We want a palm-sized quadcopter that people fly indoors and round the garden by its camera picture, in 5.8 GHz goggles at 25 mW. We're a small model-aircraft workshop selling kits through hobby dealers, about 300 a year. It should run on what those dealers already stock. That means four-blade 1935 propellers, 48.3 mm across with a 1.5 mm press-on hub, and two-cell 7.4 V, 300 mAh packs of 44 x 18 x 12 mm with an XT30 plug. Customers repair these at the kitchen table, so a motor or camera must come out with a screwdriver.

It will hit walls all day, so it needs guards. No propeller may reach a wall, a loose wire or its neighbour. It has to take a 10 N knock on any corner of the guard, and a landing that puts 10 N up through one foot, and fly on. On a flat floor nothing but its feet may touch. Keep it inside 120 mm square and 120 mm tall with the aerial up, and under 100 g ready to fly. I want thrust of at least twice the weight and no more than 100 W from the pack. The picture should be level when it flies forward leaning 20 degrees, and the pilot needs a warning before the pack runs low.

Two limits here: we can't cut carbon laminate, because we have no extraction for the dust, and our printers won't run rubbery filament.

The designer's answer:

**What the brief fixes**

The propellers set the plan size. I count about 84 g ready to fly, wires included, so the weight is 0.82 N, or 0.21 N a rotor. Twice the weight asks 0.41 N a rotor.

There are two structural cases. One is 10 N inward on a guard corner, about 12 mm above the middle of the frame plate. The other is 10 N upward under one motor.

**How close the propellers can stand**

A propeller must not reach its neighbour, so I want a thin wall between the discs. On a 70 mm motor diagonal the axes are 49.5 mm apart and leave 1.2 mm between discs, which is no room for a wall. On 72 mm they are 50.9 mm apart and leave 2.6 mm. That takes a 1.1 mm wing with 0.76 mm of air on each side.

**Battery below, boards turned**

The pack could lie on top. But a 44 x 18 mm pack centred there reaches well inside the propeller discs, so it would have to sit above the blades, in their inflow and in the camera's place. Under the frame it is out of the inflow and the camera's way. It still stands partly in the propellers' wash, and it asks for taller feet. Pack, pad, tray and strap take 12 + 1 + 1.2 + 1.2 = 15.4 mm, so the feet are 17 mm and leave 1.6 mm under the strap.

The boards use the standard 20 x 20 mm M2 pattern. Set square to the aircraft, its posts would stand 21.9 mm from the motor axes, inside the 24.15 mm blade radius, and they pass through blade height. Turned 45 degrees, they stand 27.9 mm away. The speed controller's four sides then face the arms, with a motor socket under each.

**Frame**

A printed PETG plate would need about 6.2 mm to match the stiffness of 1.9 mm aluminium (cube root of 71/2 GPa), and would weigh half as much again. I use 7075-T6 sheet, 1.9 mm thick, routed from one side, tumbled and anodised black.

- Landing: 10 N x 22.5 mm on a 7 mm arm gives 225/(7 x 1.9²/6) = 53 MPa.
- Wall knock: 10 x 12.4 N mm, taken beside the guard screw's hole where the tapering tip leaves 3.7 mm of width, gives 124/(3.7 x 1.9²/6) = 56 MPa.

The alloy yields near 500 MPa. The wall knock also tips the motor inward. 124 x 22.5/(71,000 x 4.0) is 0.01 rad, or about 0.13 mm at the blades.

**Guard and duct as two pieces**

One print with four closed rings would be simplest, but it can't be fitted. Its eyes go under the arm tips and its rings go above the arms. So the guard is one outer band of four lobes, open toward the centre, and it comes up from below past the motors. A separate inner duct closes the lobes from above.

The band is 2 x 6.4 mm and stands 2.45 mm outside the blade tips. Taken as a straight beam across the 34.7 mm between its legs, it gives about 1.3 mm under 10 N. The real curve is stiffer, but the legs add some movement. It is sintered PA12, which bends before it breaks and is nearly as strong across its layers as along them.

The duct is PLA, printed upright. Its walls stand 1.05 mm from the blades along the arms, because that is the way a knock tips the motors. Its wings stop 3.9 mm short of the guard. At 300 a year neither piece justifies a mould.

**Rotors**

Each propeller presses straight onto the 1.5 mm shaft of a bought 1103 outrunner, 8,000 rpm/V, with no gearing. I estimate 0.55 N at about 29,000 rpm for the motor's peak of 4 mN m. Torque scales with thrust:

- Hover needs 4 x 0.21/0.55 = 1.5 mN m, against 2.5 rated.
- Twice the weight needs 3.0 mN m, so hard climbs are bursts.

Two 1.5 x 4 x 2 mm ball bearings carry each shaft. Full thrust puts only about 3 MPa into the arm. Rotors turn in opposite pairs, so speed differences steer the aircraft.

The motor screws end 1.1 mm short of the windings. A hole through each foot lets a drift back up the shaft while the propeller is pressed on, which takes about 30 N.

**Feet and pod**

The feet are hollow PETG prints with 0.8 mm walls, made upside down on their roofs. The battery's tray is sintered PA12 like the guard, 1.2 mm thick. It curves up round the pack's lower edges, and the strap holds it.

The pod holds the camera 20 degrees up. A rubbery print would grip the lens by itself. In rigid PETG I give it six small crush ribs round the lens, with two corner ledges and two sloping hooks for the transmitter board. It prints on its base, and the supports come out through the open back.

**Boards and wiring**

The speed controller stands on 3 mm tapped spacers, which leave room for the strap beneath it. The flight controller floats on silicone grommets, while aluminium pillars take the clamping load. It sounds a buzzer and sends telemetry from 7 V down.

Three leads a motor arch along the arm, below the blades, to a keyed plug. The 20 AWG battery pigtail is tied to a tail on the frame, and the XT30 pair hangs behind the pack. A 20 A fuse sits between the pigtail and the speed controller. The receiver's three wires and the camera's two have a plug each, because a shared one would tie the camera to the receiver. The pod's wires have a spare loop inside the duct, so the pod can be lifted to reach its plugs.

**Assembly and service**

1. Put the stack screws up through the frame and lock them with the spacers. Thread the strap.
2. Fit the speed controller and tie down its pigtail.
3. Plug in each motor. Two screws clamp it to the bare arm, and two more hold the foot.
4. Fit the flight controller and standoffs and plug in the harness, then add the duct with its one rear screw. Plug in the loaded pod and fix it with three screws.
5. Fold the battery pigtail under the frame and bring the guard up from below, with four screws from above. Press on the propellers, then fit the pad and slide in the battery on its tray.

A motor comes out after its propeller, foot and two screws. The camera slides out of the pod's open back after three pod screws, and its own two-way plug follows it through the window in the pod's floor.

**Check against the brief**

- 120 mm square: met, 108 mm over the guard.
- 120 mm tall: met, 106 mm with the aerial.
- Under 100 g: met by my count of about 84 g. An estimate for the class gives 69 g, which is too low. Weigh the first one.
- Thrust twice the weight: to be tested. I expect 4 x 0.55/0.82 = 2.7, but the 0.55 N is itself an estimate.
- 100 W: to be tested at the pack's nominal voltage, where 7.4 V x 13 A = 96 W is only 4% under and the 13 A is an estimate. A fresh pack that still gave 13 A would miss it: 8.4 V x 13 A = 109 W. So the flight controller lowers its throttle cap as the voltage rises, to hold the same 96 W, or 96/8.4 = 11.4 A there; more would overload the motor plugs. To be tested on a fresh pack at 8.4 V too.
- 10 N on a guard corner: the frame meets it. The guard isn't shown to: the band's 1.3 mm leaves about 1.1 mm of its 2.45 mm gap for the legs' bending and twist. Work that out before release, then test it; if the band can reach the blades, the struts must be thicker.
- 10 N through one foot: met, 53 MPa in the arm, or 73 MPa if it lands on the toe, 8.1 mm further out.
- Propellers clear of walls, wires and each other: met at rest, 0.76 mm at the tightest. In a knock it hangs on the guard's movement above.
- Only the feet touch a flat floor: met, 1.6 mm under the strap.
- Picture in 5.8 GHz goggles at 25 mW: met, by the bought camera's transmitter.
- Level picture at a 20 degree lean: met.
- Low-battery warning: met, from 7 V.
- Dealers' propellers and packs: met.
- No carbon laminate or rubbery filament: met, with an aluminium frame and prints in PA12, PLA and PETG.
- Screwdriver repair: met for a motor and for the camera. On a plug shared with the receiver, two contacts would have to be released first, so the camera and its transmitter have a two-way plug of their own. Its socket stands beside the receiver's on the flight controller.

**Weak spots**

- The speed controller loses about 3.8 W at full throttle and could approach 200 °C in still air. It depends on the propellers' wash, so its temperature must be measured first. A thermistor on its board, read by all four motor controllers, throttles the motors back together before the heat harms the strap, duct or pack; the trip point has to be found by test, and may shorten hard climbs.
- A duct wing breaks at about 8 N sideways on its tip: 8 x 6.5/(4.9 x 1.14²/6) = 49 MPa near its narrowest point. A careless finger can do that, right beside the blades, so the wings must be made deeper or the duct sintered in PA12 like the guard.
- The motor plugs use all of their 3 A rating at full throttle, on an estimated current. Measure it, and lower the throttle cap if it is higher.
- The pack has no protection circuit, and only a 1 mm pad lies between it and the frame. Bare, it could be crushed by a garden stone over 4 mm high, so it lies on a stiff tray that still clears a flat floor. Taken as a 16.8 mm square resting on two edges, the tray bends by 10 x 16.8³/(48 x 1,700 x 2.4) = 0.24 mm under 10 N. A harder blow can still crush the pack, which can then catch fire. That stays open: the kit needs a written warning never to fly or charge a dented one.
- The foot, guard and pod screws sit close to walls and are driven by hand.

Please sell no kits until the speed controller's trip point is found and set: it guards against fire.

design.py (build123d, millimetres) builds the pieces and their assembly, and ends with product, the parts list, where each made piece names the folder of its shop programs. Its other words: bodies: what moves as one, the first standing still; joins: how the copies of a body hold; joints: a tree, each at 0 in the pose drawn; flexible: thin and springy; cables: drawn only; order: each copy with the way it comes from, and how far; show: about six seconds of the product at work; in_place: wound, tied or threaded where it sits; yearly: how many are made in a year; spec: the ratings, loads, sizes and flows of such a product; aside: pushed off its place meanwhile; drives: what moves each axis; balances: it walks, flies, swims or balances. Part 1 of 2:

FILE: design.py
"""A micro FPV quadcopter with a thick guard for 1935 propellers. The nose points to -y."""
from math import cos, dist, radians, sin, sqrt, tan

from build123d import *


# Layout
MOTOR_R = 36  # centre to each motor: a 72 mm diagonal leaves room for the duct's wings
HALF_PITCH = MOTOR_R / sqrt(2)
ARMS = (45, 135, 225, 315)
SPIN = (-1, 1, -1, 1)  # 1: anticlockwise from above
BLADE_ANGLES = (73, 155, 56, 98)
STACK = 20  # standard 20 x 20 M2 pattern, turned 45 degrees
STACK_R = STACK / sqrt(2)
OPEN_POSTS, REAR_POST = [Pos(STACK_R, 0), Pos(-STACK_R, 0), Pos(0, -STACK_R)], Pos(0, STACK_R)
POSTS = [*OPEN_POSTS, REAR_POST]
M2, M2_PITCH, M2_CLEAR, M2_PILOT = 2, 0.4, 2.2, 1.7
HEAD_D, HEAD_H, WASHER_D, WASHER_T = 3.5, 0.6, 5, 0.3  # JCIS 10-70 No. 0 class 2 pan head, M2, and its captive washer
SUNK_HEAD_D, SUNK_KEY, SUNK_BY = 4.48, 1.3, 0.05  # ISO 10642 M2
MOTOR_SCREW_L, FOOT_SCREW_L, STACK_SCREW_L, REAR_SCREW_L, POD_SCREW_L, GUARD_SCREW_L = 4, 6, 16, 3, 5, 6

# Frame
FOOT_H = 17
FRAME_T = 1.9
DECK = FOOT_H + FRAME_T
CENTRE, ARM_W, PAD_R, TIP_R, TIP_AT, LUG_R, FRAME_FILLET = 24, 7, 7.3, 2.8, 48, 3.8, 1.8
MOTOR_PCD, RELIEF_D = 9, 4  # standard 11xx motor face: 4 x M2 on 9 mm
SINK_D = 4.6  # countersinks for ISO 10642 M2
SLOT_X, SLOT_L, SLOT_W, OPENING_D = 9.6, 10, 1.8, 12  # strap slots, and a lightening hole between them
TAIL_END, TAIL_CORNER, TIE_AT, TIE_NOTCH = 29.5, 1.5, 26.2, 0.8  # the battery lead is tied to a notched tail

# Foot, along its arm from the motor's axis
FOOT_HEEL, FOOT_TOP_R, FOOT_SOLE_R, FOOT_WALL, FOOT_ROOF = -15, 6.4, 3.6, 0.8, 1.8
FOOT_TOE_R, FOOT_HEEL_W, FOOT_CORNER = 4, 7, 1.5
DRIFT_D, HEAD_PLAY = 3, 0.15  # a hole through which the shaft is backed up while a propeller is pressed on

# Guard
LOBE_R, BAND_T, BAND_H, BAND_TOP, BAND_ROUND = 26.6, 2, 6.4, DECK + 14.6, 0.8
CUSP_AT = 34.2
POST_ANGLE, POST_W, POST_T, POST_Z, POST_FLARE = 39, 3.4, 2.5, DECK - 2.3, 0.6
STRUT_W, STRUT_H, ELBOW = 2.8, 2.7, 1.5
EYE_R, EYE_H, STRUT_LEVEL = 2.9, 4, 4

# Stack
SPACER_AF, SPACER_H = 4, 3  # threaded spacers make studs of the stack screws, and leave room for the strap
BOARD, BOARD_T, BOARD_CORNER, BOARD_GAP = 27, 1, 3.5, 3.7
ESC_Z = DECK + SPACER_H
FC_Z = ESC_Z + BOARD_T + BOARD_GAP
GROMMET_D, GROMMET_NECK, GROMMET_TOP = 5.4, 4, 1.3
PILLAR_D, PILLAR_H = 3, BOARD_GAP + BOARD_T + GROMMET_TOP  # the standoffs clamp through these pillars, and only the flight controller floats
STANDOFF_D, STANDOFF_H, STANDOFF_PLAY = 3.5, 8, 0.2
TAB_W, TAB_END, LEAD_AT, LEAD_D, XT30_PITCH = 10, 24.4, 22.3, 1.8, 5  # battery tab, and its 20 AWG leads
SOCKET_AT, SOCKET_EAR_W, SOCKET_EAR_END = 12.7, 10.4, 19.3  # a motor socket under each side of the speed controller
LOCK_PITCH, LOCK_W, LOCK_L, LOCK_H, LOCK_FLOOR, LOCK_MATED = 1.5, 8.25, 6.1, 2, 1.5, 7.5  # Molex Pico-Lock, 3 ways, side entry
LOCK_PLUG_W, LOCK_PLUG_H, LOCK_KEY = 5.8, 1.5, 0.5
HARNESS_AT, HARNESS_PITCH, NOTCH_AT, NOTCH_W = -12.5, 1.7, -7.7, 8
USB_SIDE, USB_EDGE, USB_EAR_W = 9, 15.6, 10  # the socket faces +x, between two motors
HARNESS_SOCKET, RX_SOCKET, CAMERA_SOCKET = (-4.3, 0), (0.5, 5), (6, 5)  # the camera has its own plug, so it comes out without the receiver
BUZZER_AT, BUZZER_W, BUZZER_H = (0.6, -6.6), 5, 2
SH_PITCH, SH_DEPTH, SH_H, SH_MATED, SH_FLOOR, PLUG_GRIP = 1, 2.9, 4.25, 6.3, 1.3, 0.04  # JST SH, top entry
WIRE_BEND, HARNESS_SLACK, POD_SLACK, MOTOR_SLACK = 1.6, 1, 3, 1.8

# Duct
DUCT_Z = FC_Z + BOARD_T + GROMMET_TOP
DUCT_FLANGE = 0.6  # lies on the standoffs
DUCT_H, DUCT_WALL, WING_H, WING_AT, BOSS_R = STANDOFF_H + DUCT_FLANGE, 0.9, 4.9, 30.3, 3
WING_T, DUCT_EASE = 1.1, 1  # the walls are set back along the arms, the way that a knock tips the motors
DUCT_R = HALF_PITCH - WING_T / 2

# Pod; depths and heights of the hood are along and across the camera's axis
POD_Z, POD_T, EAR_R = DUCT_Z + DUCT_H, 1.8, 3.3
POD_TOP = POD_Z + POD_T
TILT, HOOD_FRONT, HOOD_W, HOOD_D, HOOD_H, HOOD_WALL, HOOD_ROUND, HOOD_EDGE = 20, -7, 21, 14, 25, 1.1, 3, 2
HOOD_HEEL, HOOD_KNEE = 5, 11
LENS_AT, LENS_D, LENS_PLAY, BOSS_H, BOSS_TOP_R, BOSS_FOOT_R = 15, 11.4, 0.3, 3, 7.2, 9.2
# Rigid PETG can't grip the camera as TPU does: crush ribs hold the lens, and hooks press the transmitter into two corner seats
RIBS, RIB_R, RIB_GRIP = 6, 0.5, 0.1
HOOK_AT, HOOK_W, HOOK_REACH, HOOK_RAMP, HOOK_SLOPE, HOOK_GRIP = 14.5, 5, 0.75, 1.6, 30, 0.04
LEDGE_REACH, LEDGE_T, LEDGE_STOP, LEDGE_LEAD = 1.4, 1.5, 1.6, 0.5
WINDOW_AT, WINDOW_W, WINDOW_L = 6, 9, 6  # wire opening in the floor
HOOD = Pos(0, HOOD_FRONT, POD_TOP) * Rot(-TILT, 0, 0)

# Camera, transmitter, antenna and receiver
BEZEL_AT, BEZEL_DEPTH, GLASS_D, GLASS_H = 0.2 - BOSS_H, 0.6, 7, 0.8
GLASS_AT = BEZEL_AT + BEZEL_DEPTH
BARREL_END, NECK_D, HOLDER_AT, HOLDER_W, HOLDER_L = 1.5, 8, 6, 10, 4
SENSOR_W, SENSOR_H, SENSOR_T, HEADER_PITCH, HEADER_W, HEADER_L = 13, 12, 1, 10, 1.5, 5
VTX_W, VTX_H, VTX_T, VTX_TOP = 18.4, 14, 1, HOOD_H - 0.2
CAN, CAN_AT = (11, 1.5, 9), (2, VTX_T, -8)
BUTTON, BUTTON_AT = (3.6, 2.2, 3), (2 - VTX_W / 2, 0, 0.9)
FEED_BLOCK, FEED_TOP = (5.4, 2.8, 3.5), 1.4
ANTENNA_X, ANTENNA_L, SLEEVE_AT, SLEEVE_L, SLEEVE_D, WHIP_D, COAX_D = -3, 53, 31.5, 9.5, 4.8, 3, 1.3
FEED = Pos(ANTENNA_X, 1.5, -1.6)
RX_W, RX_L, RX_H, RX_AT, TAPE_T, TAPE_L = 15, 9, 2.6, 0.4, 0.5, 6.5

# Bought 1103 outrunner, heights above the arm
BASE_D, BASE_T, SCALLOP_AT, SCALLOP_R = 13.4, 2.7, 6.5, 2.6
STEP_D, TUBE_D, TUBE_TOP, SHOULDER_D = 6, 5.2, 7.3, 3.3
BEARING_D, BEARING_W, RACE_D, SHAFT_D = 4, 2, 2.3, 1.5  # 681X ZZ, 1.5 x 4 x 2
BALLS, BALL_D, BALL_AT = 7, 0.8, 1.36
STATOR_D, STATOR_H, STATOR_Z, YOKE_D, TEETH, TOOTH_W, SHOE_T, SLOT_GAP = 11, 3, 4.2, 6.2, 9, 1, 0.4, 0.8
COIL_IN, COIL_OUT, COIL_END, PHASE_D = 3.3, 4.9, 0.8, 0.7
POLES, MAGNET_ARC, AIR_GAP, GLUE = 12, 24, 0.2, 0.02
BELL_D, RING_BORE, RING_Z, RING_H = 14.2, 13.2, 3.8, 4.3
RING_TOP, SPIGOT_Z, SPIGOT_D = RING_Z + RING_H, STATOR_Z + STATOR_H, RING_BORE - 2 * GLUE
CAP_TOP, CAP_EDGE, SEAT_D, SEAT_Z = 9.2, 0.5, 7, 9.7
CAP_CEILING, CAP_ROOM_D, CAP_HUB_D, CAP_HUB_Z = 8.4, 11.6, 4, 7.6
VENTS, VENT_AT, VENT_W, VENT_ARC = 6, 4.7, 2, 22
SHAFT_END, SHAFT_L, GROOVE_Z, LEAD = -1.5, 15.5, -0.75, 0.15
GROOVE_D, GROOVE_W = 1.2, 0.4  # DIN 6799 1.2
CLIP_D, CLIP_T, SHIM_D, SHIM_T = 3.2, 0.3, 2.3, 0.4  # they leave 0.05 of end play

# Bought 1935 propeller; stations: radius, width in plan, rise from trailing to leading edge, thickness, height of the middle
PROP_D, BLADES, HUB_D, HUB_H, HUB_DRAFT, HUB_HOLES, HUB_HOLE_D = 48.3, 4, 8, 4.5, 0.5, 5, 1.8
HUB_GRIP, HUB_LAND, HUB_LEAD, HUB_RELIEF = 0.01, 3, 0.2, 0.05  # a light press on the plain shaft: about 30 N to push on, 22 mN m to slip
BLADE_EDGE, CAMBER = 0.4, 0.05
# The chord's pitch is 48 mm at three quarters of the radius, less than the 3.5 inches that the type's name gives
STATIONS = [(2.8, 4.6, 3.2, 1.5, 2.3), (6, 4.9, 3.2, 1.3, 2.3), (10, 5.3, 3.1, 1.15, 2.3), (14, 5.6, 2.8, 1.05, 2.3),
            (18, 5.7, 2.4, 0.95, 2.3), (21.5, 5.6, 2, 0.85, 2.3), (24.6, 5.5, 1.7, 0.8, 2.3)]
TIP_W, TIP_TAPER, TIP_ROUND = 4.8, 15, 1.2

# Battery, its pad, tray, strap and plugs
PACK_L, PACK_W, PACK_H, PACK_ROUND, PACK_Y = 44, 18, 12, 2, -3
GRIP_L, GRIP_W, GRIP_T, GRIP_ROUND, STRAP_W, STRAP_T = 36, 14, 1, 6.5, 8, 1.2
PACK_Z, PACK_END = FOOT_H - GRIP_T - PACK_H, PACK_Y + PACK_L / 2
TRAY_W, TRAY_T = 16.8, 1.2  # keeps garden stones off the battery
TRAY_Z = PACK_Z - TRAY_T
XT30_W, XT30_H, XT30_L, XT30_CUP_D, XT30_CUP_L, XT30_GRIP_L = 10.2, 5.2, 9, 2.4, 5, 5.5  # Amass XT30U
XT30_WALL, XT30_FLOOR, XT30_PIN_D = 0.6, 3, 2
LEAD_BEND = 3 * LEAD_D
XT30_X, XT30_Y, XT30_Z = 7, TAIL_END + LEAD_BEND + XT30_PITCH / 2, DECK + LEAD_D / 2 - 2 * LEAD_BEND  # the pair hangs across behind the pack, 17 mm under the blades
XH_PITCH, XH_W, XH_L, XH_T, XH_X = 2.5, 8.2, 7.75, 4.1, 6  # JST XH, 3 ways
TIE_W, TIE_T, TIE_HEAD, TIE_HEAD_H = 2.5, 1, 4.5, 3.5

UP = (Align.CENTER, Align.CENTER, Align.MIN)
DOWN = (Align.CENTER, Align.CENTER, Align.MAX)


def polar(r, angle):
    return r * cos(radians(angle)), r * sin(radians(angle))


def drop(x0, r0, x1, r1):
    """Corners of the tangent flanks between two circles on the x axis."""
    s = (r0 - r1) / (x1 - x0)
    c = sqrt(1 - s * s)
    return [(x0 + r0 * s, -r0 * c), (x1 + r1 * s, -r1 * c), (x1 + r1 * s, r1 * c), (x0 + r0 * s, r0 * c)]


def hollow_corners(outline):
    """The corners at which a sketch's outline turns inward."""
    face = outline.faces()[0]
    solid_round = lambda v: sum(face.is_inside(Vector(v) + Vector(*polar(0.05, a))) for a in range(5, 360, 10))
    return [v for v in face.outer_wire().vertices() if solid_round(v) > 19]


def arm_outline():
    with BuildSketch(mode=Mode.PRIVATE) as arm:
        Rectangle(MOTOR_R, ARM_W, align=(Align.MIN, Align.CENTER))
        with Locations((MOTOR_R, 0)):
            Circle(PAD_R)
        with Locations((TIP_AT, 0)):
            Circle(TIP_R)
        Polygon(*drop(MOTOR_R, PAD_R, TIP_AT, TIP_R), align=None)
    return arm.sketch


def make_frame():
    """One X plate with four lugs for the stack; the rear one runs on as a tail."""
    arm = arm_outline()
    with BuildPart() as frame:
        with BuildSketch() as outline:
            with PolarLocations(0, 4, ARMS[0]):
                add(arm)
            Rectangle(CENTRE, CENTRE)
            for angle in (0, 90):
                SlotCenterToCenter(2 * STACK_R, 2 * LUG_R, rotation=angle)
            RectangleRounded(2 * LUG_R, TAIL_END, TAIL_CORNER, align=(Align.CENTER, Align.MIN))
            fillet(hollow_corners(outline), FRAME_FILLET)
            with Locations((0, TIE_AT)), GridLocations(2 * (LUG_R - TIE_NOTCH + FRAME_FILLET), 0, 2, 1):
                Circle(FRAME_FILLET, mode=Mode.SUBTRACT)
            Circle(OPENING_D / 2, mode=Mode.SUBTRACT)
            with Locations((-SLOT_X, 0), (SLOT_X, 0)):
                SlotOverall(SLOT_L, SLOT_W, rotation=90, mode=Mode.SUBTRACT)
            with PolarLocations(MOTOR_R, 4, ARMS[0]):
                Circle(RELIEF_D / 2, mode=Mode.SUBTRACT)
                with PolarLocations(MOTOR_PCD / 2, 4):
                    Circle(M2_CLEAR / 2, mode=Mode.SUBTRACT)
            with PolarLocations(TIP_AT, 4, ARMS[0]):
                Circle(M2_CLEAR / 2, mode=Mode.SUBTRACT)
        extrude(amount=FRAME_T)
        with Locations(Plane.XY.reverse()), PolarLocations(STACK_R, 4):
            CounterSinkHole(M2_CLEAR / 2, SINK_D / 2, counter_sink_angle=90)
    return frame.part


def foot_outline(z, waist, toe, inset):
    """A round toe about the outer motor screw, a waist that bulges under the motor and a square heel."""
    heel, half, x, r = FOOT_HEEL + inset, FOOT_HEEL_W / 2 - inset, MOTOR_PCD / 2, FOOT_CORNER - inset
    with BuildSketch(Plane.XY.offset(z), mode=Mode.PRIVATE) as outline:
        with BuildLine():
            for side in (1, -1):
                Spline((heel + r, side * half), (-0.5, side * (waist - inset)), (x + (toe - inset) / 2, side * (toe - inset) * cos(radians(30))),
                       tangents=((1, 0), (cos(radians(30)), -side * sin(radians(30)))))
                RadiusArc((heel, side * (half - r)), (heel + r, side * half), side * r)
            Line((heel, r - half), (heel, half - r))
            ThreePointArc(*[Vector(x, 0) + Vector(*polar(toe - inset, a)) for a in (60, 0, -60)])
        make_face()
    return outline.sketch


def make_foot():
    """A hollow skid under each motor, tall enough to keep the battery off the ground."""
    sole, top = (0, FOOT_SOLE_R + 0.2, FOOT_SOLE_R), (FOOT_H, FOOT_TOP_R, FOOT_TOE_R)
    roof = [a + (b - a) * (1 - FOOT_ROOF / FOOT_H) for a, b in zip(sole, top)]
    outer, inner = [foot_outline(*s, 0) for s in (sole, top)], [foot_outline(*s, FOOT_WALL) for s in (sole, roof)]
    with BuildPart() as foot:
        loft(outer, ruled=True)
        loft(inner, ruled=True, mode=Mode.SUBTRACT)
        with Locations((-MOTOR_PCD / 2, 0, FOOT_H), (MOTOR_PCD / 2, 0, FOOT_H)):
            Hole(M2_CLEAR / 2, FOOT_ROOF + 0.1)
        with Locations((0, 0, FOOT_H)):
            Hole(DRIFT_D / 2, FOOT_ROOF + 0.1)
        with BuildSketch(Plane.XY.offset(FOOT_H)), PolarLocations(MOTOR_PCD / 2 + HEAD_D / 2, 2, 90):  # room for the motor screws' heads
            SlotCenterToCenter(HEAD_D, HEAD_D + 2 * HEAD_PLAY)
        extrude(amount=-HEAD_H - HEAD_PLAY, mode=Mode.SUBTRACT)
    return foot.part


def guard_leg(side):
    """A post under the band and its strut, which deepens toward the eye and runs level under the arm; about the motor's axis."""
    turn, band_bottom, outside = side * POST_ANGLE, BAND_TOP - BAND_H, LOBE_R + BAND_T
    knee, eye = Vector(*polar(LOBE_R + BAND_T / 2 - 0.4, turn)), Vector(TIP_AT - MOTOR_R, 0)
    way, reach = (knee - eye).normalized(), (knee - eye).length
    with BuildPart(mode=Mode.PRIVATE) as leg:
        with BuildSketch(Plane.YZ.rotated((0, 0, turn))):
            half, wide = POST_W / 2, POST_W / 2 + POST_FLARE
            Polygon((-half, POST_Z), (half, POST_Z), (half, band_bottom - POST_FLARE), (wide + 1, band_bottom + 1),
                    (-wide - 1, band_bottom + 1), (-half, band_bottom - POST_FLARE), align=None)
        extrude(amount=outside + 1)
        Cylinder(outside - 0.1, BAND_TOP, align=UP, mode=Mode.INTERSECT)
        with BuildSketch(Plane.XZ):
            inside = outside - 0.1 - POST_T
            Polygon((0, 0), (inside, 0), (inside, band_bottom - POST_FLARE), (LOBE_R + 0.1, band_bottom + POST_FLARE), (LOBE_R + 0.1, BAND_TOP), (0, BAND_TOP), align=None)
        revolve(axis=Axis.Z, mode=Mode.SUBTRACT)
        with BuildSketch(Plane(eye, x_dir=way, z_dir=way.cross(Vector(0, 0, 1)))):
            top = POST_Z + STRUT_H
            Polygon((0, FOOT_H - EYE_H), (EYE_R, FOOT_H - EYE_H), (reach - 2, POST_Z), (reach, POST_Z), (reach, top + ELBOW + 0.6), (reach - ELBOW - 0.6, top),
                    (STRUT_LEVEL, FOOT_H), (0, FOOT_H), align=None)
        extrude(amount=STRUT_W / 2, both=True)
    return leg.part


def make_guard():
    """One band of four lobes; eight legs meet in pairs at the eyes under the arms' tips."""
    legs = [guard_leg(side) for side in (1, -1)]
    with BuildPart(mode=Mode.PRIVATE) as lobe:
        with BuildSketch(Plane.XZ) as band:
            with Locations((LOBE_R, BAND_TOP)):
                Rectangle(BAND_T, BAND_H, align=(Align.MIN, Align.MAX))
            fillet(band.vertices(), BAND_ROUND)
        revolve(axis=Axis.Z, revolution_arc=160)
        mirror(about=Plane.XZ)
        with BuildSketch(), Locations(Pos(-MOTOR_R, 0) * Rot(0, 0, -45)):
            Polygon((CUSP_AT, 0), (2 * MOTOR_R, 0), (2 * MOTOR_R, 2 * MOTOR_R), (0, 2 * MOTOR_R), (0, CUSP_AT), (CUSP_AT, CUSP_AT), align=None)
        extrude(amount=2 * BAND_TOP, mode=Mode.INTERSECT)
        add(legs)
        with Locations((TIP_AT - MOTOR_R, 0, FOOT_H)):
            Cylinder(EYE_R, EYE_H, align=DOWN)
            Hole(M2_PILOT / 2)
    with BuildPart() as guard:
        with PolarLocations(MOTOR_R, 4, ARMS[0]):
            add(lobe.part)
    return guard.part


def diamond(radius, reach, ease=0):
    """What four circles about the motors leave in the middle, as far as reach along x and y. With ease, smaller circles further in widen the hollows."""
    inner = (MOTOR_R - ease, radius - ease / sqrt(2))
    with BuildSketch(mode=Mode.PRIVATE) as hollow:
        for x, r in ((MOTOR_R, radius), inner):
            with Locations((x, 0)):
                Circle(r)
        if ease:
            Polygon(*drop(*inner, MOTOR_R, radius), align=None)
    with BuildSketch(mode=Mode.PRIVATE) as middle:
        Rectangle(2 * reach, 2 * reach)
        with PolarLocations(0, 4, ARMS[0]):
            add(hollow.sketch, mode=Mode.SUBTRACT)
    return middle.sketch


def eared_diamond(ear):
    """Four hollow sides that run tangent into round ears about the stack's holes."""
    span = dist((STACK_R, 0), (HALF_PITCH, HALF_PITCH))
    middle = diamond(span - ear, STACK_R + (HALF_PITCH - STACK_R) * ear / span)
    with BuildSketch(mode=Mode.PRIVATE) as eared:
        add(middle)
        with PolarLocations(STACK_R, 4):
            Circle(ear)
    return eared.sketch


def make_duct():
    """Closes the guard's lobes on their inner side and carries the pod. Its four bosses slide over the standoffs, which locate it."""
    star, room = diamond(DUCT_R, WING_AT, DUCT_EASE), diamond(DUCT_R + DUCT_WALL, STACK_R, DUCT_EASE)
    seat = (STANDOFF_D + STANDOFF_PLAY) / 2
    with BuildPart() as duct:
        extrude(star, DUCT_H)
        with BuildSketch(Plane.XY.offset(WING_H)):
            Circle(2 * WING_AT)
            Circle(STACK_R + BOSS_R, mode=Mode.SUBTRACT)
        extrude(amount=DUCT_H, mode=Mode.SUBTRACT)
        with BuildSketch():
            add(room)
            with PolarLocations(STACK_R, 4):
                Circle(BOSS_R + 0.1, mode=Mode.SUBTRACT)
        extrude(amount=DUCT_H, mode=Mode.SUBTRACT)
        with PolarLocations(STACK_R, 4):
            Hole(M2_CLEAR / 2)
            Cylinder(seat, STANDOFF_H, align=UP, mode=Mode.SUBTRACT)
            Cone(seat + 0.3, seat, 0.5, align=UP, mode=Mode.SUBTRACT)
    return duct.part


def on_hood(x, depth, height):
    return (HOOD * Pos(x, depth, height)).position


def hood_block(inset, back):
    """The hood's body, smaller by inset, and longer behind by back."""
    side = lambda depth, height: (on_hood(0, depth, height).Y, on_hood(0, depth, height).Z)
    front, top = HOOD_FRONT + inset / cos(radians(TILT)), HOOD_H - inset
    with BuildPart(mode=Mode.PRIVATE) as block:
        with BuildSketch(Plane.YZ) as profile:
            Polygon((front, POD_TOP), (HOOD_HEEL + back, POD_TOP), side(HOOD_D + back, HOOD_KNEE), side(HOOD_D + back, top), side(inset, top), align=None)
            fillet(profile.vertices().sort_by(Axis.Y)[-1], HOOD_ROUND + 1 - inset)
        extrude(amount=HOOD_W / 2 - inset, both=True)
        behind = lambda e: (HOOD.inverse() * Pos(e.center())).position
        rims = [e for e in block.edges() if abs(e.center().X) > 1 and e.center().Z > POD_TOP + 1 and (behind(e).Y < HOOD_ROUND or behind(e).Z > top - 0.1)]
        fillet(rims, HOOD_ROUND - inset)
    return block.part


def make_pod():
    """A diamond base and a hood, open behind, whose snout grips the lens."""
    base, hood, room = eared_diamond(EAR_R), hood_block(0, 0), hood_block(HOOD_WALL, 3)
    snout = Plane(on_hood(0, 0, LENS_AT), x_dir=on_hood(0, -1, LENS_AT) - on_hood(0, 0, LENS_AT), z_dir=on_hood(0, 0, 1) - on_hood(0, 0, 0))
    axis, bore = Axis(snout.origin, snout.x_dir), (LENS_D + LENS_PLAY) / 2
    with BuildPart() as pod:
        with Locations((0, 0, POD_Z)):
            Cylinder(2 * STACK_R, POD_T, align=UP)
        add(hood)
        root = pod.edges().filter_by_position(Axis.Z, POD_TOP - 0.01, POD_TOP + 0.01)
        fillet([e for e in root if e.center().length < POD_TOP + 5 and e.center().Y < HOOD_HEEL - 1 and e.length < HOOD_W], HOOD_EDGE)
        with BuildSketch(Plane.XY.offset(POD_Z)):
            Circle(3 * STACK_R)
            add(base, mode=Mode.SUBTRACT)
        extrude(amount=POD_T + HOOD_EDGE, mode=Mode.SUBTRACT)
        with BuildSketch(snout) as boss:
            with BuildLine():
                Polyline((0, BOSS_FOOT_R), (-HOOD_ROUND, BOSS_FOOT_R + 0.4), (-HOOD_ROUND, 0), (BOSS_H, 0), (BOSS_H, BOSS_TOP_R))
                RadiusArc((BOSS_H, BOSS_TOP_R), (0, BOSS_FOOT_R), 2 * BOSS_H)
            make_face()
            fillet(boss.vertices().group_by(Axis.X)[-1].sort_by(Axis.Y)[-1], 0.8)
        revolve(axis=axis)
        add(room, mode=Mode.SUBTRACT)
        with BuildSketch(Plane(CAMERA).offset(-BOSS_H)):
            Circle(bore)
            with PolarLocations((LENS_D - RIB_GRIP) / 2 + RIB_R, RIBS):
                Circle(RIB_R, mode=Mode.SUBTRACT)
        extrude(amount=BOSS_H + HOOD_WALL + 0.5, mode=Mode.SUBTRACT)
        with BuildSketch(snout):  # lead-in from behind
            Polygon((-HOOD_WALL - 0.5, 0), (0.7 - HOOD_WALL, 0), (0.7 - HOOD_WALL, bore - 0.3), (-HOOD_WALL - 0.5, bore + 0.9), align=None)
        revolve(axis=axis, mode=Mode.SUBTRACT)
        outside, inside, back, bottom = HOOD_W / 2, HOOD_W / 2 - HOOD_WALL, HOOD_D + VTX_T, VTX_TOP - VTX_H
        with BuildSketch(Plane(HOOD).offset(HOOK_AT)):  # the sloping catches wedge the board forward and centre it
            catch = lambda x: (x, back - HOOK_GRIP + (VTX_W / 2 - x) * tan(radians(HOOK_SLOPE)))
            tip, end = catch(inside - HOOK_REACH), back + HOOK_RAMP + 0.6
            Polygon((inside, HOOD_D - 1), (outside, HOOD_D - 1), (outside, end), (inside, end), (tip[0], tip[1] + 0.3), tip, catch(inside), align=None)
            mirror(about=Plane.YZ)
        extrude(amount=HOOK_W)
        for side in (1, -1):  # a ledge under each lower corner of the board, and a stop in front of it
            with BuildSketch(Plane(HOOD * Plane.YZ.location).offset(side * outside)):
                front, end = HOOD_D - LEDGE_T, back + LEDGE_LEAD
                Polygon((front, bottom - 2 * LEDGE_T), (end, bottom - LEDGE_T), (end, bottom - LEDGE_LEAD), (back, bottom), (HOOD_D, bottom),
                        (HOOD_D, bottom + LEDGE_STOP), (front, bottom + LEDGE_STOP), align=None)
            extrude(amount=-side * (HOOD_WALL + LEDGE_REACH))
        with BuildSketch(Plane.XY.offset(POD_Z)), Locations((0, WINDOW_AT)):
            RectangleRounded(WINDOW_W, WINDOW_L, 2)
        extrude(amount=POD_T, mode=Mode.SUBTRACT)
        with Locations((0, 0, POD_TOP + HOOD_EDGE)), Locations(*OPEN_POSTS):
            CounterBoreHole(M2_CLEAR / 2, HEAD_D / 2 + 0.1, HOOD_EDGE + HEAD_H, HOOD_EDGE + POD_T)
        with Locations(REAR_POST * Pos(0, 0, POD_Z)):  # the hood overhangs this ear, so it sits over the head of the duct's screw
            Cylinder(HEAD_D / 2 + 0.1, POD_T, align=UP, mode=Mode.SUBTRACT)
    return pod.part


def blade_line(station, y, spin):
    """Height of the blade's camber line."""
    _, width, rise, _, middle = station
    return middle + spin * rise * y / width - CAMBER * y * y


def blade_section(station, spin):
    radius, width, _, thick, _ = station
    skin = lambda way: [(y, blade_line(station, y, spin) + way * t / 2) for y, t in ((-width / 2, BLADE_EDGE), (0, thick), (width / 2, BLADE_EDGE))]
    with BuildSketch(Plane.YZ.offset(radius), mode=Mode.PRIVATE) as section:
        with BuildLine():
            upper, lower = ThreePointArc(*skin(1)), ThreePointArc(*skin(-1))
            Line(upper @ 0, lower @ 0)
            Line(upper @ 1, lower @ 1)
        make_face()
    return section.sketch


def make_propeller(spin):
    sections = [blade_section(station, spin) for station in STATIONS]
    with BuildPart(mode=Mode.PRIVATE) as blade:
        loft(sections)
        with BuildSketch() as plan:
            Circle(PROP_D / 2)
            root, end = TIP_W / 2 + PROP_D / 2 * tan(radians(TIP_TAPER)), TIP_W / 2 - tan(radians(TIP_TAPER))
            Polygon((0, -root), (PROP_D / 2 + 1, -end), (PROP_D / 2 + 1, end), (0, root), align=None, mode=Mode.INTERSECT)
            fillet(plan.vertices().filter_by(lambda v: v.X > HUB_D and abs(v.Y) > 1), TIP_ROUND)
        extrude(amount=HUB_H, mode=Mode.INTERSECT)
    with BuildPart() as propeller:
        Cone(HUB_D / 2, HUB_D / 2 - HUB_H * tan(radians(HUB_DRAFT)), HUB_H, align=UP, rotation=(0, 0, 45))
        with PolarLocations(0, BLADES):
            add(blade.part)
        with Locations((0, 0, HUB_H)):
            CounterBoreHole((SHAFT_D - HUB_GRIP) / 2, (SHAFT_D + HUB_RELIEF) / 2, HUB_H - HUB_LAND - HUB_LEAD)
        with GridLocations(HUB_HOLES, 0, 2, 1):  # standard T-mount, 5 mm apart
            Hole(HUB_HOLE_D / 2)
        chamfer(propeller.edges().filter_by(GeomType.CIRCLE).group_by(Axis.Z)[0].sort_by(SortBy.RADIUS)[0], HUB_LEAD)
    return propeller.part


def make_propeller_ccw():
    return make_propeller(1)


def make_propeller_cw():
    return make_propeller(-1)


def make_motor_base():
    seat = BEARING_D
    with BuildPart() as base:
        with BuildSketch(Plane.XZ):
            bore = [(seat + 2 * LEAD, TUBE_TOP), (seat, TUBE_TOP - LEAD), (seat, TUBE_TOP - BEARING_W), (SHOULDER_D, TUBE_TOP - BEARING_W),
                    (SHOULDER_D, BEARING_W), (seat, BEARING_W), (seat, LEAD), (seat + 2 * LEAD, 0)]
            outside = [(BASE_D, 0), (BASE_D, BASE_T), (STEP_D, BASE_T), (STEP_D, STATOR_Z), (TUBE_D, STATOR_Z), (TUBE_D, TUBE_TOP - LEAD), (TUBE_D - 2 * LEAD, TUBE_TOP)]
            Polygon(*[(d / 2, z) for d, z in bore + outside], align=None)
        revolve(axis=Axis.Z)
        with PolarLocations(SCALLOP_AT, 4, 45):
            Cylinder(SCALLOP_R, BASE_T, align=UP, mode=Mode.SUBTRACT)
        with PolarLocations(MOTOR_PCD / 2, 4):
            Cylinder(M2 / 2, BASE_T, align=UP, mode=Mode.SUBTRACT)
    return base.part


def make_bell_cap():
    with BuildPart() as cap:
        with BuildSketch(Plane.XZ):
            Polygon(*[(d / 2, z) for d, z in [
                (SHAFT_D, SEAT_Z), (SHAFT_D, TUBE_TOP), (RACE_D, TUBE_TOP), (RACE_D, CAP_HUB_Z), (CAP_HUB_D, CAP_HUB_Z), (CAP_HUB_D, CAP_CEILING), (CAP_ROOM_D, CAP_CEILING),
                (CAP_ROOM_D, SPIGOT_Z), (SPIGOT_D - 2 * LEAD, SPIGOT_Z), (SPIGOT_D, SPIGOT_Z + LEAD), (SPIGOT_D, RING_TOP), (BELL_D, RING_TOP),
                (BELL_D, CAP_TOP - CAP_EDGE), (BELL_D - 2 * CAP_EDGE, CAP_TOP), (SEAT_D, CAP_TOP), (SEAT_D, SEAT_Z)]], align=None)
        revolve(axis=Axis.Z)
        with BuildSketch(Plane.XY.offset(CAP_CEILING)), PolarLocations(0, VENTS):
            SlotArc(CenterArc((0, 0), VENT_AT, -VENT_ARC / 2, VENT_ARC, mode=Mode.PRIVATE), VENT_W)
        extrude(amount=SEAT_Z, mode=Mode.SUBTRACT)
    return cap.part


def make_rotor_ring():
    with BuildPart() as ring:
        with BuildSketch(Plane.XY.offset(RING_Z)):
            Circle(BELL_D / 2)
            Circle(RING_BORE / 2, mode=Mode.SUBTRACT)
        extrude(amount=RING_H)
    return ring.part


def make_shaft():
    top = SHAFT_END + SHAFT_L
    with BuildPart() as shaft:
        with BuildSketch(Plane.XZ):
            Polygon(*[(d / 2, z) for d, z in [
                (0, SHAFT_END), (SHAFT_D - 2 * LEAD, SHAFT_END), (SHAFT_D, SHAFT_END + LEAD), (SHAFT_D, GROOVE_Z), (GROOVE_D, GROOVE_Z),
                (GROOVE_D, GROOVE_Z + GROOVE_W), (SHAFT_D, GROOVE_Z + GROOVE_W), (SHAFT_D, top - LEAD), (SHAFT_D - 2 * LEAD, top), (0, top)]], align=None)
        revolve(axis=Axis.Z)
    return shaft.part


def make_stator_core():
    with BuildPart() as core:
        with BuildSketch(Plane.XY.offset(STATOR_Z)):
            Circle(STATOR_D / 2)
            Circle(STATOR_D / 2 - SHOE_T, mode=Mode.SUBTRACT)
            with PolarLocations(STATOR_D / 2, TEETH, 180):
                Rectangle(4 * SHOE_T, SLOT_GAP, mode=Mode.SUBTRACT)
            with PolarLocations(0, TEETH):
                Rectangle(STATOR_D / 2 - SHOE_T / 2, TOOTH_W, align=(Align.MIN, Align.CENTER))
            Circle(YOKE_D / 2)
            Circle(TUBE_D / 2 + GLUE, mode=Mode.SUBTRACT)
        extrude(amount=STATOR_H)
    return core.part


def make_stator_winding():
    """Nine coils, and the wires that link them underneath."""
    with BuildPart(mode=Mode.PRIVATE) as coil:
        for r in (COIL_IN, COIL_OUT):
            with BuildSketch(Plane.YZ.offset(r)), Locations((0, STATOR_Z + STATOR_H / 2)):
                RectangleRounded(2 * r * tan(radians(180 / TEETH)) - 0.3, STATOR_H + 2 * COIL_END, COIL_END)
        loft()
        with Locations((0, 0, STATOR_Z)):
            Box(STATOR_D, TOOTH_W, STATOR_H, align=UP, mode=Mode.SUBTRACT)
    with BuildPart() as winding:
        with PolarLocations(0, TEETH):
            add(coil.part)
        with BuildSketch(Plane.XY.offset(STATOR_Z - COIL_END - 0.2)):
            Circle(COIL_OUT - 0.3)
            Circle(COIL_OUT - 1, mode=Mode.SUBTRACT)
        extrude(amount=0.5)
    return winding.part


def make_magnet():
    with BuildPart() as magnet:
        with BuildSketch(Plane.XZ), Locations((STATOR_D / 2 + AIR_GAP, STATOR_Z)):
            Rectangle((RING_BORE - STATOR_D) / 2 - AIR_GAP - GLUE, STATOR_H, align=(Align.MIN, Align.MIN))
        revolve(axis=Axis.Z, revolution_arc=MAGNET_ARC)
    return magnet.part


def make_sleeve(outside, bore, height):
    with BuildPart() as sleeve:
        Cylinder(outside / 2, height, align=UP)
        Hole(bore / 2)
    return sleeve.part


def make_spacer():
    with BuildPart() as spacer:
        with BuildSketch():
            RegularPolygon(SPACER_AF / 2, 6, major_radius=False)
        extrude(amount=SPACER_H)
        Hole(M2 / 2)
    return spacer.part


def make_bearing_outer():
    """The outer ring with its balls and two shields."""
    with BuildPart() as ring:
        Cylinder(BEARING_D / 2, BEARING_W, align=UP)
        Hole(RACE_D / 2 + 0.05)
        with Locations((0, 0, 0), (0, 0, BEARING_W)):
            Cylinder(SHOULDER_D / 2, 0.2, mode=Mode.SUBTRACT)
        with Locations((0, 0, BEARING_W / 2)):
            Cylinder(SHOULDER_D / 2, BEARING_W - 0.6, mode=Mode.SUBTRACT)
            with PolarLocations(BALL_AT, BALLS, 10):
                Sphere(BALL_D / 2, rotation=(0, 0, 90))
    return ring.part


def make_bearing_inner():
    with BuildPart() as ring:
        Cylinder(RACE_D / 2, BEARING_W, align=UP)
        Hole(SHAFT_D / 2)
        with Locations((0, 0, BEARING_W / 2)):
            Torus(BALL_AT, BALL_D / 2 + 0.01, mode=Mode.SUBTRACT)
    return ring.part


def make_clip():
    with BuildPart() as clip:
        with BuildSketch():
            Circle(CLIP_D / 2)
            Circle(GROOVE_D / 2, mode=Mode.SUBTRACT)
            Polygon((0, -0.5), (0.4, -0.5), (CLIP_D / 2, -0.9), (CLIP_D / 2, 0.9), (0.4, 0.5), (0, 0.5), align=None, mode=Mode.SUBTRACT)
        extrude(amount=CLIP_T)
    return clip.part


def make_speed_controller():
    """The bare board, with a tab for the battery lead and an ear for each motor's socket; its x and y axes lie along the arms."""
    with BuildPart() as board:
        with BuildSketch() as outline:
            RectangleRounded(BOARD, BOARD, BOARD_CORNER)
            with Locations(Rot(0, 0, 45) * Pos(TAB_END, 0)):
                RectangleRounded(TAB_END, TAB_W, 1, align=(Align.MAX, Align.CENTER))
            for angle in (0, 90):
                RectangleRounded(2 * SOCKET_EAR_END, SOCKET_EAR_W, 0.5, rotation=angle)
            fillet(hollow_corners(outline), 0.6)
        extrude(amount=BOARD_T)
        with GridLocations(STACK, STACK, 2, 2):
            Hole(M2_CLEAR / 2)
    return board.part


def make_flight_controller():
    """The bare board, with an ear for the USB socket and a notch for the harness."""
    with BuildPart() as board:
        with BuildSketch() as outline:
            RectangleRounded(BOARD, BOARD, BOARD_CORNER)
            with Locations(Rot(0, 0, -45)):
                RectangleRounded(USB_EDGE, USB_SIDE + USB_EAR_W / 2, 1, align=(Align.MIN, Align.MIN))
            with Locations((NOTCH_AT, 0)):
                RectangleRounded(BOARD, NOTCH_W, 1, align=(Align.MAX, Align.CENTER), mode=Mode.SUBTRACT)
            fillet(hollow_corners(outline), 1)
        extrude(amount=BOARD_T)
        with GridLocations(STACK, STACK, 2, 2):
            Hole(GROMMET_NECK / 2)
    return board.part


def make_grommet():
    with BuildPart() as grommet:
        Cylinder(GROMMET_D / 2, PILLAR_H, align=UP)
        with BuildSketch(Plane.XY.offset(BOARD_GAP)):
            Circle(GROMMET_D)
            Circle(GROMMET_NECK / 2, mode=Mode.SUBTRACT)
        extrude(amount=BOARD_T, mode=Mode.SUBTRACT)
        Hole(PILLAR_D / 2)
    return grommet.part


def make_buzzer():
    with BuildPart() as buzzer:
        Box(BUZZER_W, BUZZER_W, BUZZER_H, align=UP)
        with Locations((0, 0, BUZZER_H)):
            Hole(0.4, 0.5)
    return buzzer.part


def make_sh_socket(ways):
    with BuildPart() as socket:
        Box((ways + 2) * SH_PITCH, SH_DEPTH, SH_H, align=UP)
        with Locations((0, 0.15, SH_FLOOR)):  # off centre, which keys the plug
            Box((ways + 1) * SH_PITCH, SH_DEPTH - 1, SH_H, align=UP, mode=Mode.SUBTRACT)
    return socket.part


def make_sh_plug(ways):
    with BuildPart() as plug:
        with Locations((0, 0.15, SH_FLOOR)):
            Box((ways + 1) * SH_PITCH + PLUG_GRIP, SH_DEPTH - 1 + PLUG_GRIP, SH_MATED - SH_FLOOR, align=UP)
        with Locations((0, 0, SH_MATED)):
            Box((ways + 2) * SH_PITCH, SH_DEPTH - 0.1, 1, align=DOWN)
    return plug.part


def lock_outline(more):
    """The motor plug's section; two bevelled corners key it."""
    with BuildSketch(Plane.YZ.offset(LOCK_FLOOR), mode=Mode.PRIVATE) as outline:
        with Locations((0, -LOCK_H / 2)):
            Rectangle(LOCK_PLUG_W + more, LOCK_PLUG_H + more)
        chamfer(outline.vertices().group_by(Axis.Y)[0], LOCK_KEY)
    return outline.sketch


def make_motor_socket():
    """Hangs under the board, with its mouth toward +x."""
    mouth = lock_outline(0)
    with BuildPart() as socket:
        Box(LOCK_L, LOCK_W, LOCK_H, align=(Align.MIN, Align.CENTER, Align.MAX))
        extrude(mouth, LOCK_L, mode=Mode.SUBTRACT)
    return socket.part


def make_motor_plug():
    section = lock_outline(PLUG_GRIP)
    with BuildPart() as plug:
        extrude(section, LOCK_MATED - LOCK_FLOOR)
        with Locations((LOCK_MATED, 0, -LOCK_H / 2)):
            Box(0.8, LOCK_W - 1, LOCK_H - 0.2, align=(Align.MAX, Align.CENTER, Align.CENTER))
    return plug.part


def make_balance_plug():
    """Its wires enter at x = 0."""
    with BuildPart() as plug:
        Box(XH_L, XH_T, XH_W, align=(Align.MAX, Align.MIN, Align.CENTER))
        with BuildSketch(Plane.YZ.offset(-XH_L)), Locations((XH_T / 2, 0)), GridLocations(0, XH_PITCH, 1, 3):
            Rectangle(1, 1)
        extrude(amount=XH_L / 2, mode=Mode.SUBTRACT)
    return plug.part


def xt30_outline(inset):
    """Square at plus and round at minus, as on every XT30, which keys the plug."""
    with BuildSketch(mode=Mode.PRIVATE) as outline:
        Rectangle(XT30_W - 2 * inset, XT30_H - 2 * inset)
        fillet(outline.vertices().group_by(Axis.X)[0], XT30_H / 2 - inset - 0.3)
    return outline.sketch


def make_xt30_male():
    outside, inside = xt30_outline(0), xt30_outline(XT30_WALL)
    with BuildPart() as plug:
        extrude(outside, XT30_L)
        extrude(Pos(0, 0, XT30_FLOOR) * inside, XT30_L, mode=Mode.SUBTRACT)
        with GridLocations(XT30_PITCH, 0, 2, 1):
            Cylinder(XT30_CUP_D / 2, XT30_CUP_L, align=DOWN)
            Cylinder(XT30_PIN_D / 2, XT30_L - 1, align=UP)
    return plug.part


def make_xt30_female():
    outside, inside = xt30_outline(0), xt30_outline(XT30_WALL)
    with BuildPart() as plug:
        extrude(Pos(0, 0, XT30_L) * outside, XT30_GRIP_L)
        extrude(Pos(0, 0, XT30_L) * inside, XT30_FLOOR + 0.2 - XT30_L)
        with GridLocations(XT30_PITCH, 0, 2, 1):
            Cylinder(XT30_PIN_D / 2, XT30_L - 0.5, align=UP, mode=Mode.SUBTRACT)
    return plug.part


def make_battery():
    with BuildPart() as pack:
        Box(PACK_W, PACK_L, PACK_H, align=UP)
        fillet(pack.edges().filter_by(Axis.Y), PACK_ROUND)
        fillet(pack.faces().filter_by(Axis.Y).edges(), 1)
    return pack.part


def make_grip_pad():
    """Keeps the battery from sliding, and off the heads of the stack screws."""
    with BuildPart() as pad:
        with BuildSketch():
            RectangleRounded(GRIP_W, GRIP_L, GRIP_ROUND)
        extrude(amount=GRIP_T)
    return pad.part


def make_tray():
    """A shallow trough that fits the battery's rounded underside."""
    with BuildPart() as tray:
        with BuildSketch(Plane.XZ):
            RectangleRounded(PACK_W, PACK_H, PACK_ROUND, align=(Align.CENTER, Align.MIN))
            Rectangle(TRAY_W, 4 * PACK_H, mode=Mode.INTERSECT)
            with Locations((0, TRAY_T)):
                RectangleRounded(PACK_W, PACK_H, PACK_ROUND, align=(Align.CENTER, Align.MIN), mode=Mode.SUBTRACT)
        extrude(amount=PACK_L / 2, both=True)
    return tray.part


def make_strap():
    """Over the frame, down through its slots and round the battery and its tray; it closes on the battery's side."""
    with BuildPart() as strap:
        with BuildSketch(Plane.XZ):
            for more, mode in ((STRAP_T, Mode.ADD), (0, Mode.SUBTRACT)):
                half = PACK_W / 2 + more
                with BuildSketch(mode=mode) as loop:
                    Polygon((-half, TRAY_Z - more), (half, TRAY_Z - more), (half, DECK + more), (-half, DECK + more), align=None)
                    fillet(loop.vertices().group_by(Axis.Y)[0], PACK_ROUND + more)
                    fillet(loop.vertices().group_by(Axis.Y)[-1], 0.3 + more)
            with Locations((PACK_W / 2 + STRAP_T, PACK_Z + PACK_ROUND)):
                Rectangle(STRAP_T, PACK_H - PACK_ROUND, align=(Align.MIN, Align.MIN))
        extrude(amount=STRAP_W / 2, both=True)
    return strap.part


def make_cable_tie():
    """Round the frame's tail and both battery leads, with its head underneath."""
    half = LUG_R - TIE_NOTCH + FRAME_FILLET - sqrt(FRAME_FILLET ** 2 - (TIE_W / 2) ** 2)
    with BuildPart() as tie:
        with BuildSketch(Plane.XZ):
            for more, mode in ((TIE_T, Mode.ADD), (0, Mode.SUBTRACT)):
                with BuildSketch(mode=mode) as loop:
                    with Locations((0, -more)):
                        Rectangle(2 * (half + more), FRAME_T + LEAD_D + 2 * more, align=(Align.CENTER, Align.MIN))
                    fillet(loop.vertices().group_by(Axis.Y)[-1], LEAD_D / 2 + more)
                    fillet(loop.vertices().group_by(Axis.Y)[0], 0.1 + more)
        extrude(amount=TIE_W / 2, both=True)
        Box(TIE_HEAD, TIE_HEAD, TIE_HEAD_H, align=DOWN)
    return tie.part


def make_camera():
    """Lens barrel, holder and sensor board; z runs backward from the hood's face."""
    with BuildPart() as camera:
        with BuildSketch(Plane.XZ):
            Polygon(*[(d / 2, z) for d, z in [
                (0, GLASS_AT), (GLASS_D + 0.2, GLASS_AT), (LENS_D - 1.6, BEZEL_AT), (LENS_D - 0.6, BEZEL_AT), (LENS_D, BEZEL_AT + 0.3),
                (LENS_D, BARREL_END), (NECK_D, BARREL_END + 1), (NECK_D, HOLDER_AT), (0, HOLDER_AT)]], align=None)
        revolve(axis=Axis.Z)
        with Locations((0, 0, HOLDER_AT)):
            Box(HOLDER_W, HOLDER_W, HOLDER_L, align=UP)
        with Locations((0, 0, HOLDER_AT + HOLDER_L)):
            Box(SENSOR_W, SENSOR_H, SENSOR_T, align=UP)
        with Locations((0, 0, HOOD_D)), GridLocations(HEADER_PITCH, 0, 2, 1):
            Box(HEADER_W, HEADER_L, HOOD_D - HOLDER_AT - HOLDER_L, align=DOWN)
    return camera.part


def make_lens():
    with BuildPart() as lens:
        with BuildSketch(Plane.XZ):
            with BuildLine():
                Polyline((0, -GLASS_H), (0, 0), (GLASS_D / 2, 0))
                TangentArc((0, -GLASS_H), (GLASS_D / 2, 0), tangent=(1, 0))
            make_face()
        revolve(axis=Axis.Z)
    return lens.part


def make_transmitter():
    """Its board, with the screening can, channel button and antenna feed; the origin is on the top edge."""
    with BuildPart() as transmitter:
        for size, place in (((VTX_W, VTX_T, VTX_H), (0, 0, 0)), (BUTTON, BUTTON_AT), (FEED_BLOCK, (ANTENNA_X, 0, FEED_TOP))):
            with Locations(place):
                Box(*size, align=(Align.CENTER, Align.MIN, Align.MAX))
        with Locations(CAN_AT):
            Box(*CAN, align=(Align.CENTER, Align.MIN, Align.CENTER))
        with Locations(FEED):
            Cylinder(COAX_D / 2 + GLUE, 4, align=UP, mode=Mode.SUBTRACT)
    return transmitter.part


def make_antenna():
    """Coaxial cable and a sleeve dipole in heat-shrink."""
    sleeve_end = SLEEVE_AT + SLEEVE_L
    with BuildPart() as antenna:
        with BuildSketch(Plane.XZ):
            Polygon(*[(d / 2, z) for d, z in [
                (0, 0), (COAX_D, 0), (COAX_D, SLEEVE_AT), (SLEEVE_D - 0.6, SLEEVE_AT), (SLEEVE_D, SLEEVE_AT + 0.4), (SLEEVE_D, sleeve_end - 1),
                (WHIP_D, sleeve_end + 1.5), (WHIP_D, ANTENNA_L), (0, ANTENNA_L)]], align=None)
        revolve(axis=Axis.Z)
    return antenna.part


def make_receiver():
    with BuildPart() as receiver:
        Box(RX_W, RX_L, RX_H, align=UP)
        fillet(receiver.edges().filter_by(Axis.X), 0.6)
    return receiver.part


def make_tape():
    with BuildPart() as tape:
        Box(RX_W - 3, TAPE_L, TAPE_T, align=UP)
    return tape.part


def make_micro_screw(length, washer=False):
    with BuildPart() as screw:
        Cylinder(HEAD_D / 2, HEAD_H, align=UP)
        fillet(screw.edges().sort_by(Axis.Z)[-1], 0.3)
        Cylinder(M2 / 2, length, align=DOWN)
        chamfer(screw.edges().sort_by(Axis.Z)[0], 0.25)
        if washer:
            Cylinder(WASHER_D / 2, WASHER_T, align=DOWN)
        with Locations((0, 0, HEAD_H)):
            for angle in (0, 90):
                Box(1.9, 0.4, 0.5, rotation=(0, 0, angle), align=DOWN, mode=Mode.SUBTRACT)
    return screw.part


def make_countersunk_screw(length):
    with BuildPart() as screw:
        Cylinder(M2 / 2, length, align=DOWN)
        Cone(M2 / 2, SUNK_HEAD_D / 2, (SUNK_HEAD_D - M2) / 2, align=DOWN)
        with BuildSketch():
            RegularPolygon(SUNK_KEY / 2, 6, major_radius=False)
        extrude(amount=-0.9, mode=Mode.SUBTRACT)
    return screw.part

FLIP = Rot(180, 0, 0)
ON_ARM = [Rot(0, 0, a) * Pos(MOTOR_R, 0, 0) for a in ARMS]
MOTORS = [arm * Pos(0, 0, DECK) for arm in ON_ARM]
ROTORS = [Pos(*polar(MOTOR_R, a), DECK) * Rot(0, 0, turn) for a, turn in zip(ARMS, BLADE_ANGLES)]
BEARINGS = (0, TUBE_TOP - BEARING_W)
ESC, FC = Pos(0, 0, ESC_Z) * Rot(0, 0, 45), Pos(0, 0, FC_Z) * Rot(0, 0, 45)
HARNESS_PLUG = FC * Pos(*HARNESS_SOCKET, BOARD_T) * Rot(0, 0, 90)
RX_PLUG, CAMERA_PLUG = FC * Pos(*RX_SOCKET, BOARD_T), FC * Pos(*CAMERA_SOCKET, BOARD_T)
MOTOR_PLUGS = [Rot(0, 0, a) * Pos(SOCKET_AT, 0, ESC_Z) for a in ARMS]
XT30 = Pos(XT30_X, XT30_Y, XT30_Z) * Rot(0, 0, -90) * Rot(90, 0, 0)  # the square side faces forward and takes the red leads
BALANCE_PLUG = Pos(XH_X, PACK_END, PACK_Z + PACK_H / 2)
CAMERA = HOOD * Pos(0, 0, LENS_AT) * Rot(-90, 0, 0)
VTX = HOOD * Pos(0, HOOD_D, VTX_TOP)

if __name__ == "__main__":
    foot, base, cap, ring, shaft = make_foot(), make_motor_base(), make_bell_cap(), make_rotor_ring(), make_shaft()
    core, winding, magnet, clip = make_stator_core(), make_stator_winding(), make_magnet(), make_clip()
    outer, inner = make_bearing_outer(), make_bearing_inner()
    shim, spacer, grommet = make_sleeve(SHIM_D, SHAFT_D + 0.05, SHIM_T), make_spacer(), make_grommet()
    pillar, standoff = make_sleeve(PILLAR_D, M2_CLEAR, PILLAR_H), make_sleeve(STANDOFF_D, M2, STANDOFF_H)
    cw, ccw, motor_socket, motor_plug = make_propeller_cw(), make_propeller_ccw(), make_motor_socket(), make_motor_plug()
    motor_screw, foot_screw, stack_screw = make_micro_screw(MOTOR_SCREW_L), make_micro_screw(FOOT_SCREW_L, True), make_countersunk_screw(STACK_SCREW_L)
    pod_screw, guard_screw = make_micro_screw(POD_SCREW_L), make_micro_screw(GUARD_SCREW_L)
    assembly = Compound(children=[
        Pos(0, 0, FOOT_H) * make_frame(),  # Frame-1
        Pos(0, 0, 0) * make_guard(),  # Guard-1
        *[Pos(*polar(TIP_AT, a), DECK) * guard_screw for a in ARMS],  # Guard screw
        *[arm * foot for arm in ON_ARM],  # Foot
        *[arm * Pos(x * MOTOR_PCD / 2, 0, FOOT_H - FOOT_ROOF - WASHER_T) * FLIP * foot_screw for arm in ON_ARM for x in (-1, 1)],  # Foot screw
        *[arm * Pos(0, y * MOTOR_PCD / 2, FOOT_H) * FLIP * motor_screw for arm in ON_ARM for y in (-1, 1)],  # Motor screw
        *[motor * base for motor in MOTORS],  # Motor base
        *[motor * core for motor in MOTORS],  # Stator core
        *[motor * winding for motor in MOTORS],  # Stator winding
        *[motor * Pos(0, 0, z) * outer for motor in MOTORS for z in BEARINGS],  # Bearing outer ring
        *[motor * Pos(0, 0, z) * inner for motor in MOTORS for z in BEARINGS],  # Bearing inner ring
        *[rotor * shaft for rotor in ROTORS],  # Shaft
        *[rotor * cap for rotor in ROTORS],  # Bell cap
        *[rotor * ring for rotor in ROTORS],  # Rotor ring
        *[rotor * Rot(0, 0, k * 360 / POLES) * magnet for rotor in ROTORS for k in range(POLES)],  # Magnet
        *[rotor * Pos(0, 0, GROOVE_Z + CLIP_T) * shim for rotor in ROTORS],  # Shim
        *[motor * Pos(0, 0, GROOVE_Z) * clip for motor in MOTORS],  # Shaft clip
        *[rotor * Pos(0, 0, SEAT_Z) * cw for rotor, spin in zip(ROTORS, SPIN) if spin < 0],  # Propeller CW
        *[rotor * Pos(0, 0, SEAT_Z) * ccw for rotor, spin in zip(ROTORS, SPIN) if spin > 0],  # Propeller CCW
        *[post * Pos(0, 0, FOOT_H + SUNK_BY) * FLIP * stack_screw for post in POSTS],  # Stack screw
        *[post * Pos(0, 0, DECK) * spacer for post in POSTS],  # Spacer
        ESC * make_speed_controller(),  # Speed controller-1
        *[place * motor_socket for place in MOTOR_PLUGS],  # Motor socket
        *[place * motor_plug for place in MOTOR_PLUGS],  # Motor plug
        XT30 * make_xt30_male(),  # Battery socket-1
        Pos(0, TIE_AT, FOOT_H) * make_cable_tie(),  # Cable tie-1
        *[post * Pos(0, 0, ESC_Z + BOARD_T) * grommet for post in POSTS],  # Grommet
        *[post * Pos(0, 0, ESC_Z + BOARD_T) * pillar for post in POSTS],  # Pillar
        FC * make_flight_controller(),  # Flight controller-1
        FC * Pos(*BUZZER_AT, BOARD_T) * make_buzzer(),  # Buzzer-1
        HARNESS_PLUG * make_sh_socket(6),  # Harness socket-1
        HARNESS_PLUG * make_sh_plug(6),  # Harness plug-1
        RX_PLUG * make_sh_socket(3),  # Receiver socket-1
        RX_PLUG * make_sh_plug(3),  # Receiver plug-1
        CAMERA_PLUG * make_sh_socket(2),  # Camera socket-1
        CAMERA_PLUG * make_sh_plug(2),  # Camera plug-1
        *[post * Pos(0, 0, DUCT_Z) * standoff for post in POSTS],  # Standoff
        Pos(0, 0, DUCT_Z) * make_duct(),  # Duct-1
        REAR_POST * Pos(0, 0, POD_Z) * make_micro_screw(REAR_SCREW_L),  # Rear screw-1
        Pos(0, 0, 0) * make_pod(),  # Pod-1
        *[post * Pos(0, 0, POD_TOP - HEAD_H) * pod_screw for post in OPEN_POSTS],  # Pod screw
        CAMERA * make_camera(),  # Camera-1
        CAMERA * Pos(0, 0, GLASS_AT) * make_lens(),  # Lens-1
        VTX * make_transmitter(),  # Video transmitter-1
        VTX * FEED * make_antenna(),  # Antenna-1
        Pos(0, RX_AT - 1, POD_TOP) * make_tape(),  # Foam tape-1
        Pos(0, RX_AT, POD_TOP + TAPE_T) * make_receiver(),  # Receiver-1
        Pos(0, 0, FOOT_H - GRIP_T) * make_grip_pad(),  # Grip pad-1
        Pos(0, PACK_Y, TRAY_Z) * make_tray(),  # Tray-1
        Pos(0, PACK_Y, PACK_Z) * make_battery(),  # Battery-1
        BALANCE_PLUG * make_balance_plug(),  # Balance plug-1
        XT30 * make_xt30_female(),  # Battery plug-1
        Pos(0, 0, 0) * make_strap(),  # Strap-1
    ])


def wire(d, colour, *points):
    """A lead on the frame through (place, direction) pairs."""
    return {"d": d, "finish": f"{colour} plastic", "through": [["frame", list(place), list(way)] for place, way in points]}


def at(place, *offset):
    return (place * Pos(*offset)).position


def motor_wires():
    """Each motor's three leads arch over the arm to their plug."""
    wires, height = [], BASE_T + PHASE_D / 2 + GLUE
    for angle, motor, plug in zip(ARMS, MOTORS, MOTOR_PLUGS):
        inward = (*polar(-1, angle), 0)
        for k, colour in zip((-1, 0, 1), ("black", "red", "white")):
            start, rim, end = at(motor, 0.6 - COIL_OUT, 0.8 * k, height), at(motor, -BELL_D / 2, 0.8 * k, height), at(plug, LOCK_MATED, LOCK_PITCH * k, -LOCK_H / 2)
            wires.append(wire(PHASE_D, colour, *[(place, inward) for place in (start, rim, (rim + end) / 2 + Vector(0, 0, MOTOR_SLACK), end)]))
    return wires


def harness_wires():
    up, down, wires = (0, 0, 1), (0, 0, -1), []
    for k, colour in enumerate(("black", "red", "white", "white", "white", "white")):
        end, pad = at(HARNESS_PLUG, (k - 2.5) * SH_PITCH, 0, SH_MATED), at(ESC, HARNESS_AT, (k - 2.5) * HARNESS_PITCH, BOARD_T)
        notch, bend = [at(FC, NOTCH_AT - 0.9, (k - 2.5) * SH_PITCH, BOARD_T + z) for z in (GROMMET_TOP, SH_MATED + HARNESS_SLACK)]
        above = end + Vector(0, 0, HARNESS_SLACK)
        crown = (bend + above) / 2 + Vector(0, 0, (bend - above).length / 2)
        wires.append(wire(0.5, colour, (pad, up), (notch, up), (bend, up), (crown, (*polar(1, 45), 0)), (above, down), (end, down)))
    return wires


def pod_wires():
    """Three wires to the receiver and two to the transmitter. Their loop in the duct lets the pod be lifted to reach the plugs."""
    up, down, away, back, r, wires = (0, 0, 1), (0, 0, -1), (*polar(1, -45), 0), (*polar(1, 135), 0), WIRE_BEND, []
    for k, colour in enumerate(("white", "red", "black", "red", "black")):
        x = (k - 2) * SH_PITCH
        plug, pin = (RX_PLUG, k - 1) if k < 3 else (CAMERA_PLUG, k - 3.5)
        loop = [(at(plug, pin * SH_PITCH, -out * r, SH_MATED + z), way) for out, z, way in (
            (0, 0, up), (1, r, away), (2, 0, down), (2, -POD_SLACK, down), (3, -POD_SLACK - r, away), (4, -POD_SLACK, up), (4, 1, up), (3, 1 + r, back), (1, 1 + r, back))]
        end = ((x, RX_AT + RX_L / 2, POD_TOP + TAPE_T + RX_H / 2), (0, -1, 0)) if k < 3 else (at(VTX, x, VTX_T / 2, -VTX_H), (0, *polar(1, 90 - TILT)))
        wires.append(wire(0.5, colour, *loop, ((x, WINDOW_AT + 1, POD_TOP - 0.5), up), end))
    # The receiver's aerial lies inside the hood, up one wall and along the roof, out of the blades' reach.
    wall, roof, rising = HOOD_W / 2 - HOOD_WALL - 0.6, HOOD_H - HOOD_WALL - 0.6, (0, *polar(1, 90 - TILT))
    return wires + [wire(0.6, "grey", ((RX_W / 2 - 1, RX_AT, POD_TOP + TAPE_T + RX_H), up), (on_hood(wall, HOOD_D / 2, HOOD_KNEE), rising),
                         (on_hood(wall, HOOD_D / 2, roof - HOOD_ROUND), rising), (on_hood(wall - HOOD_ROUND, HOOD_D / 2, roof), (-1, 0, 0)),
                         (on_hood(-HOOD_ROUND, HOOD_D / 2, roof), (-1, 0, 0)))]
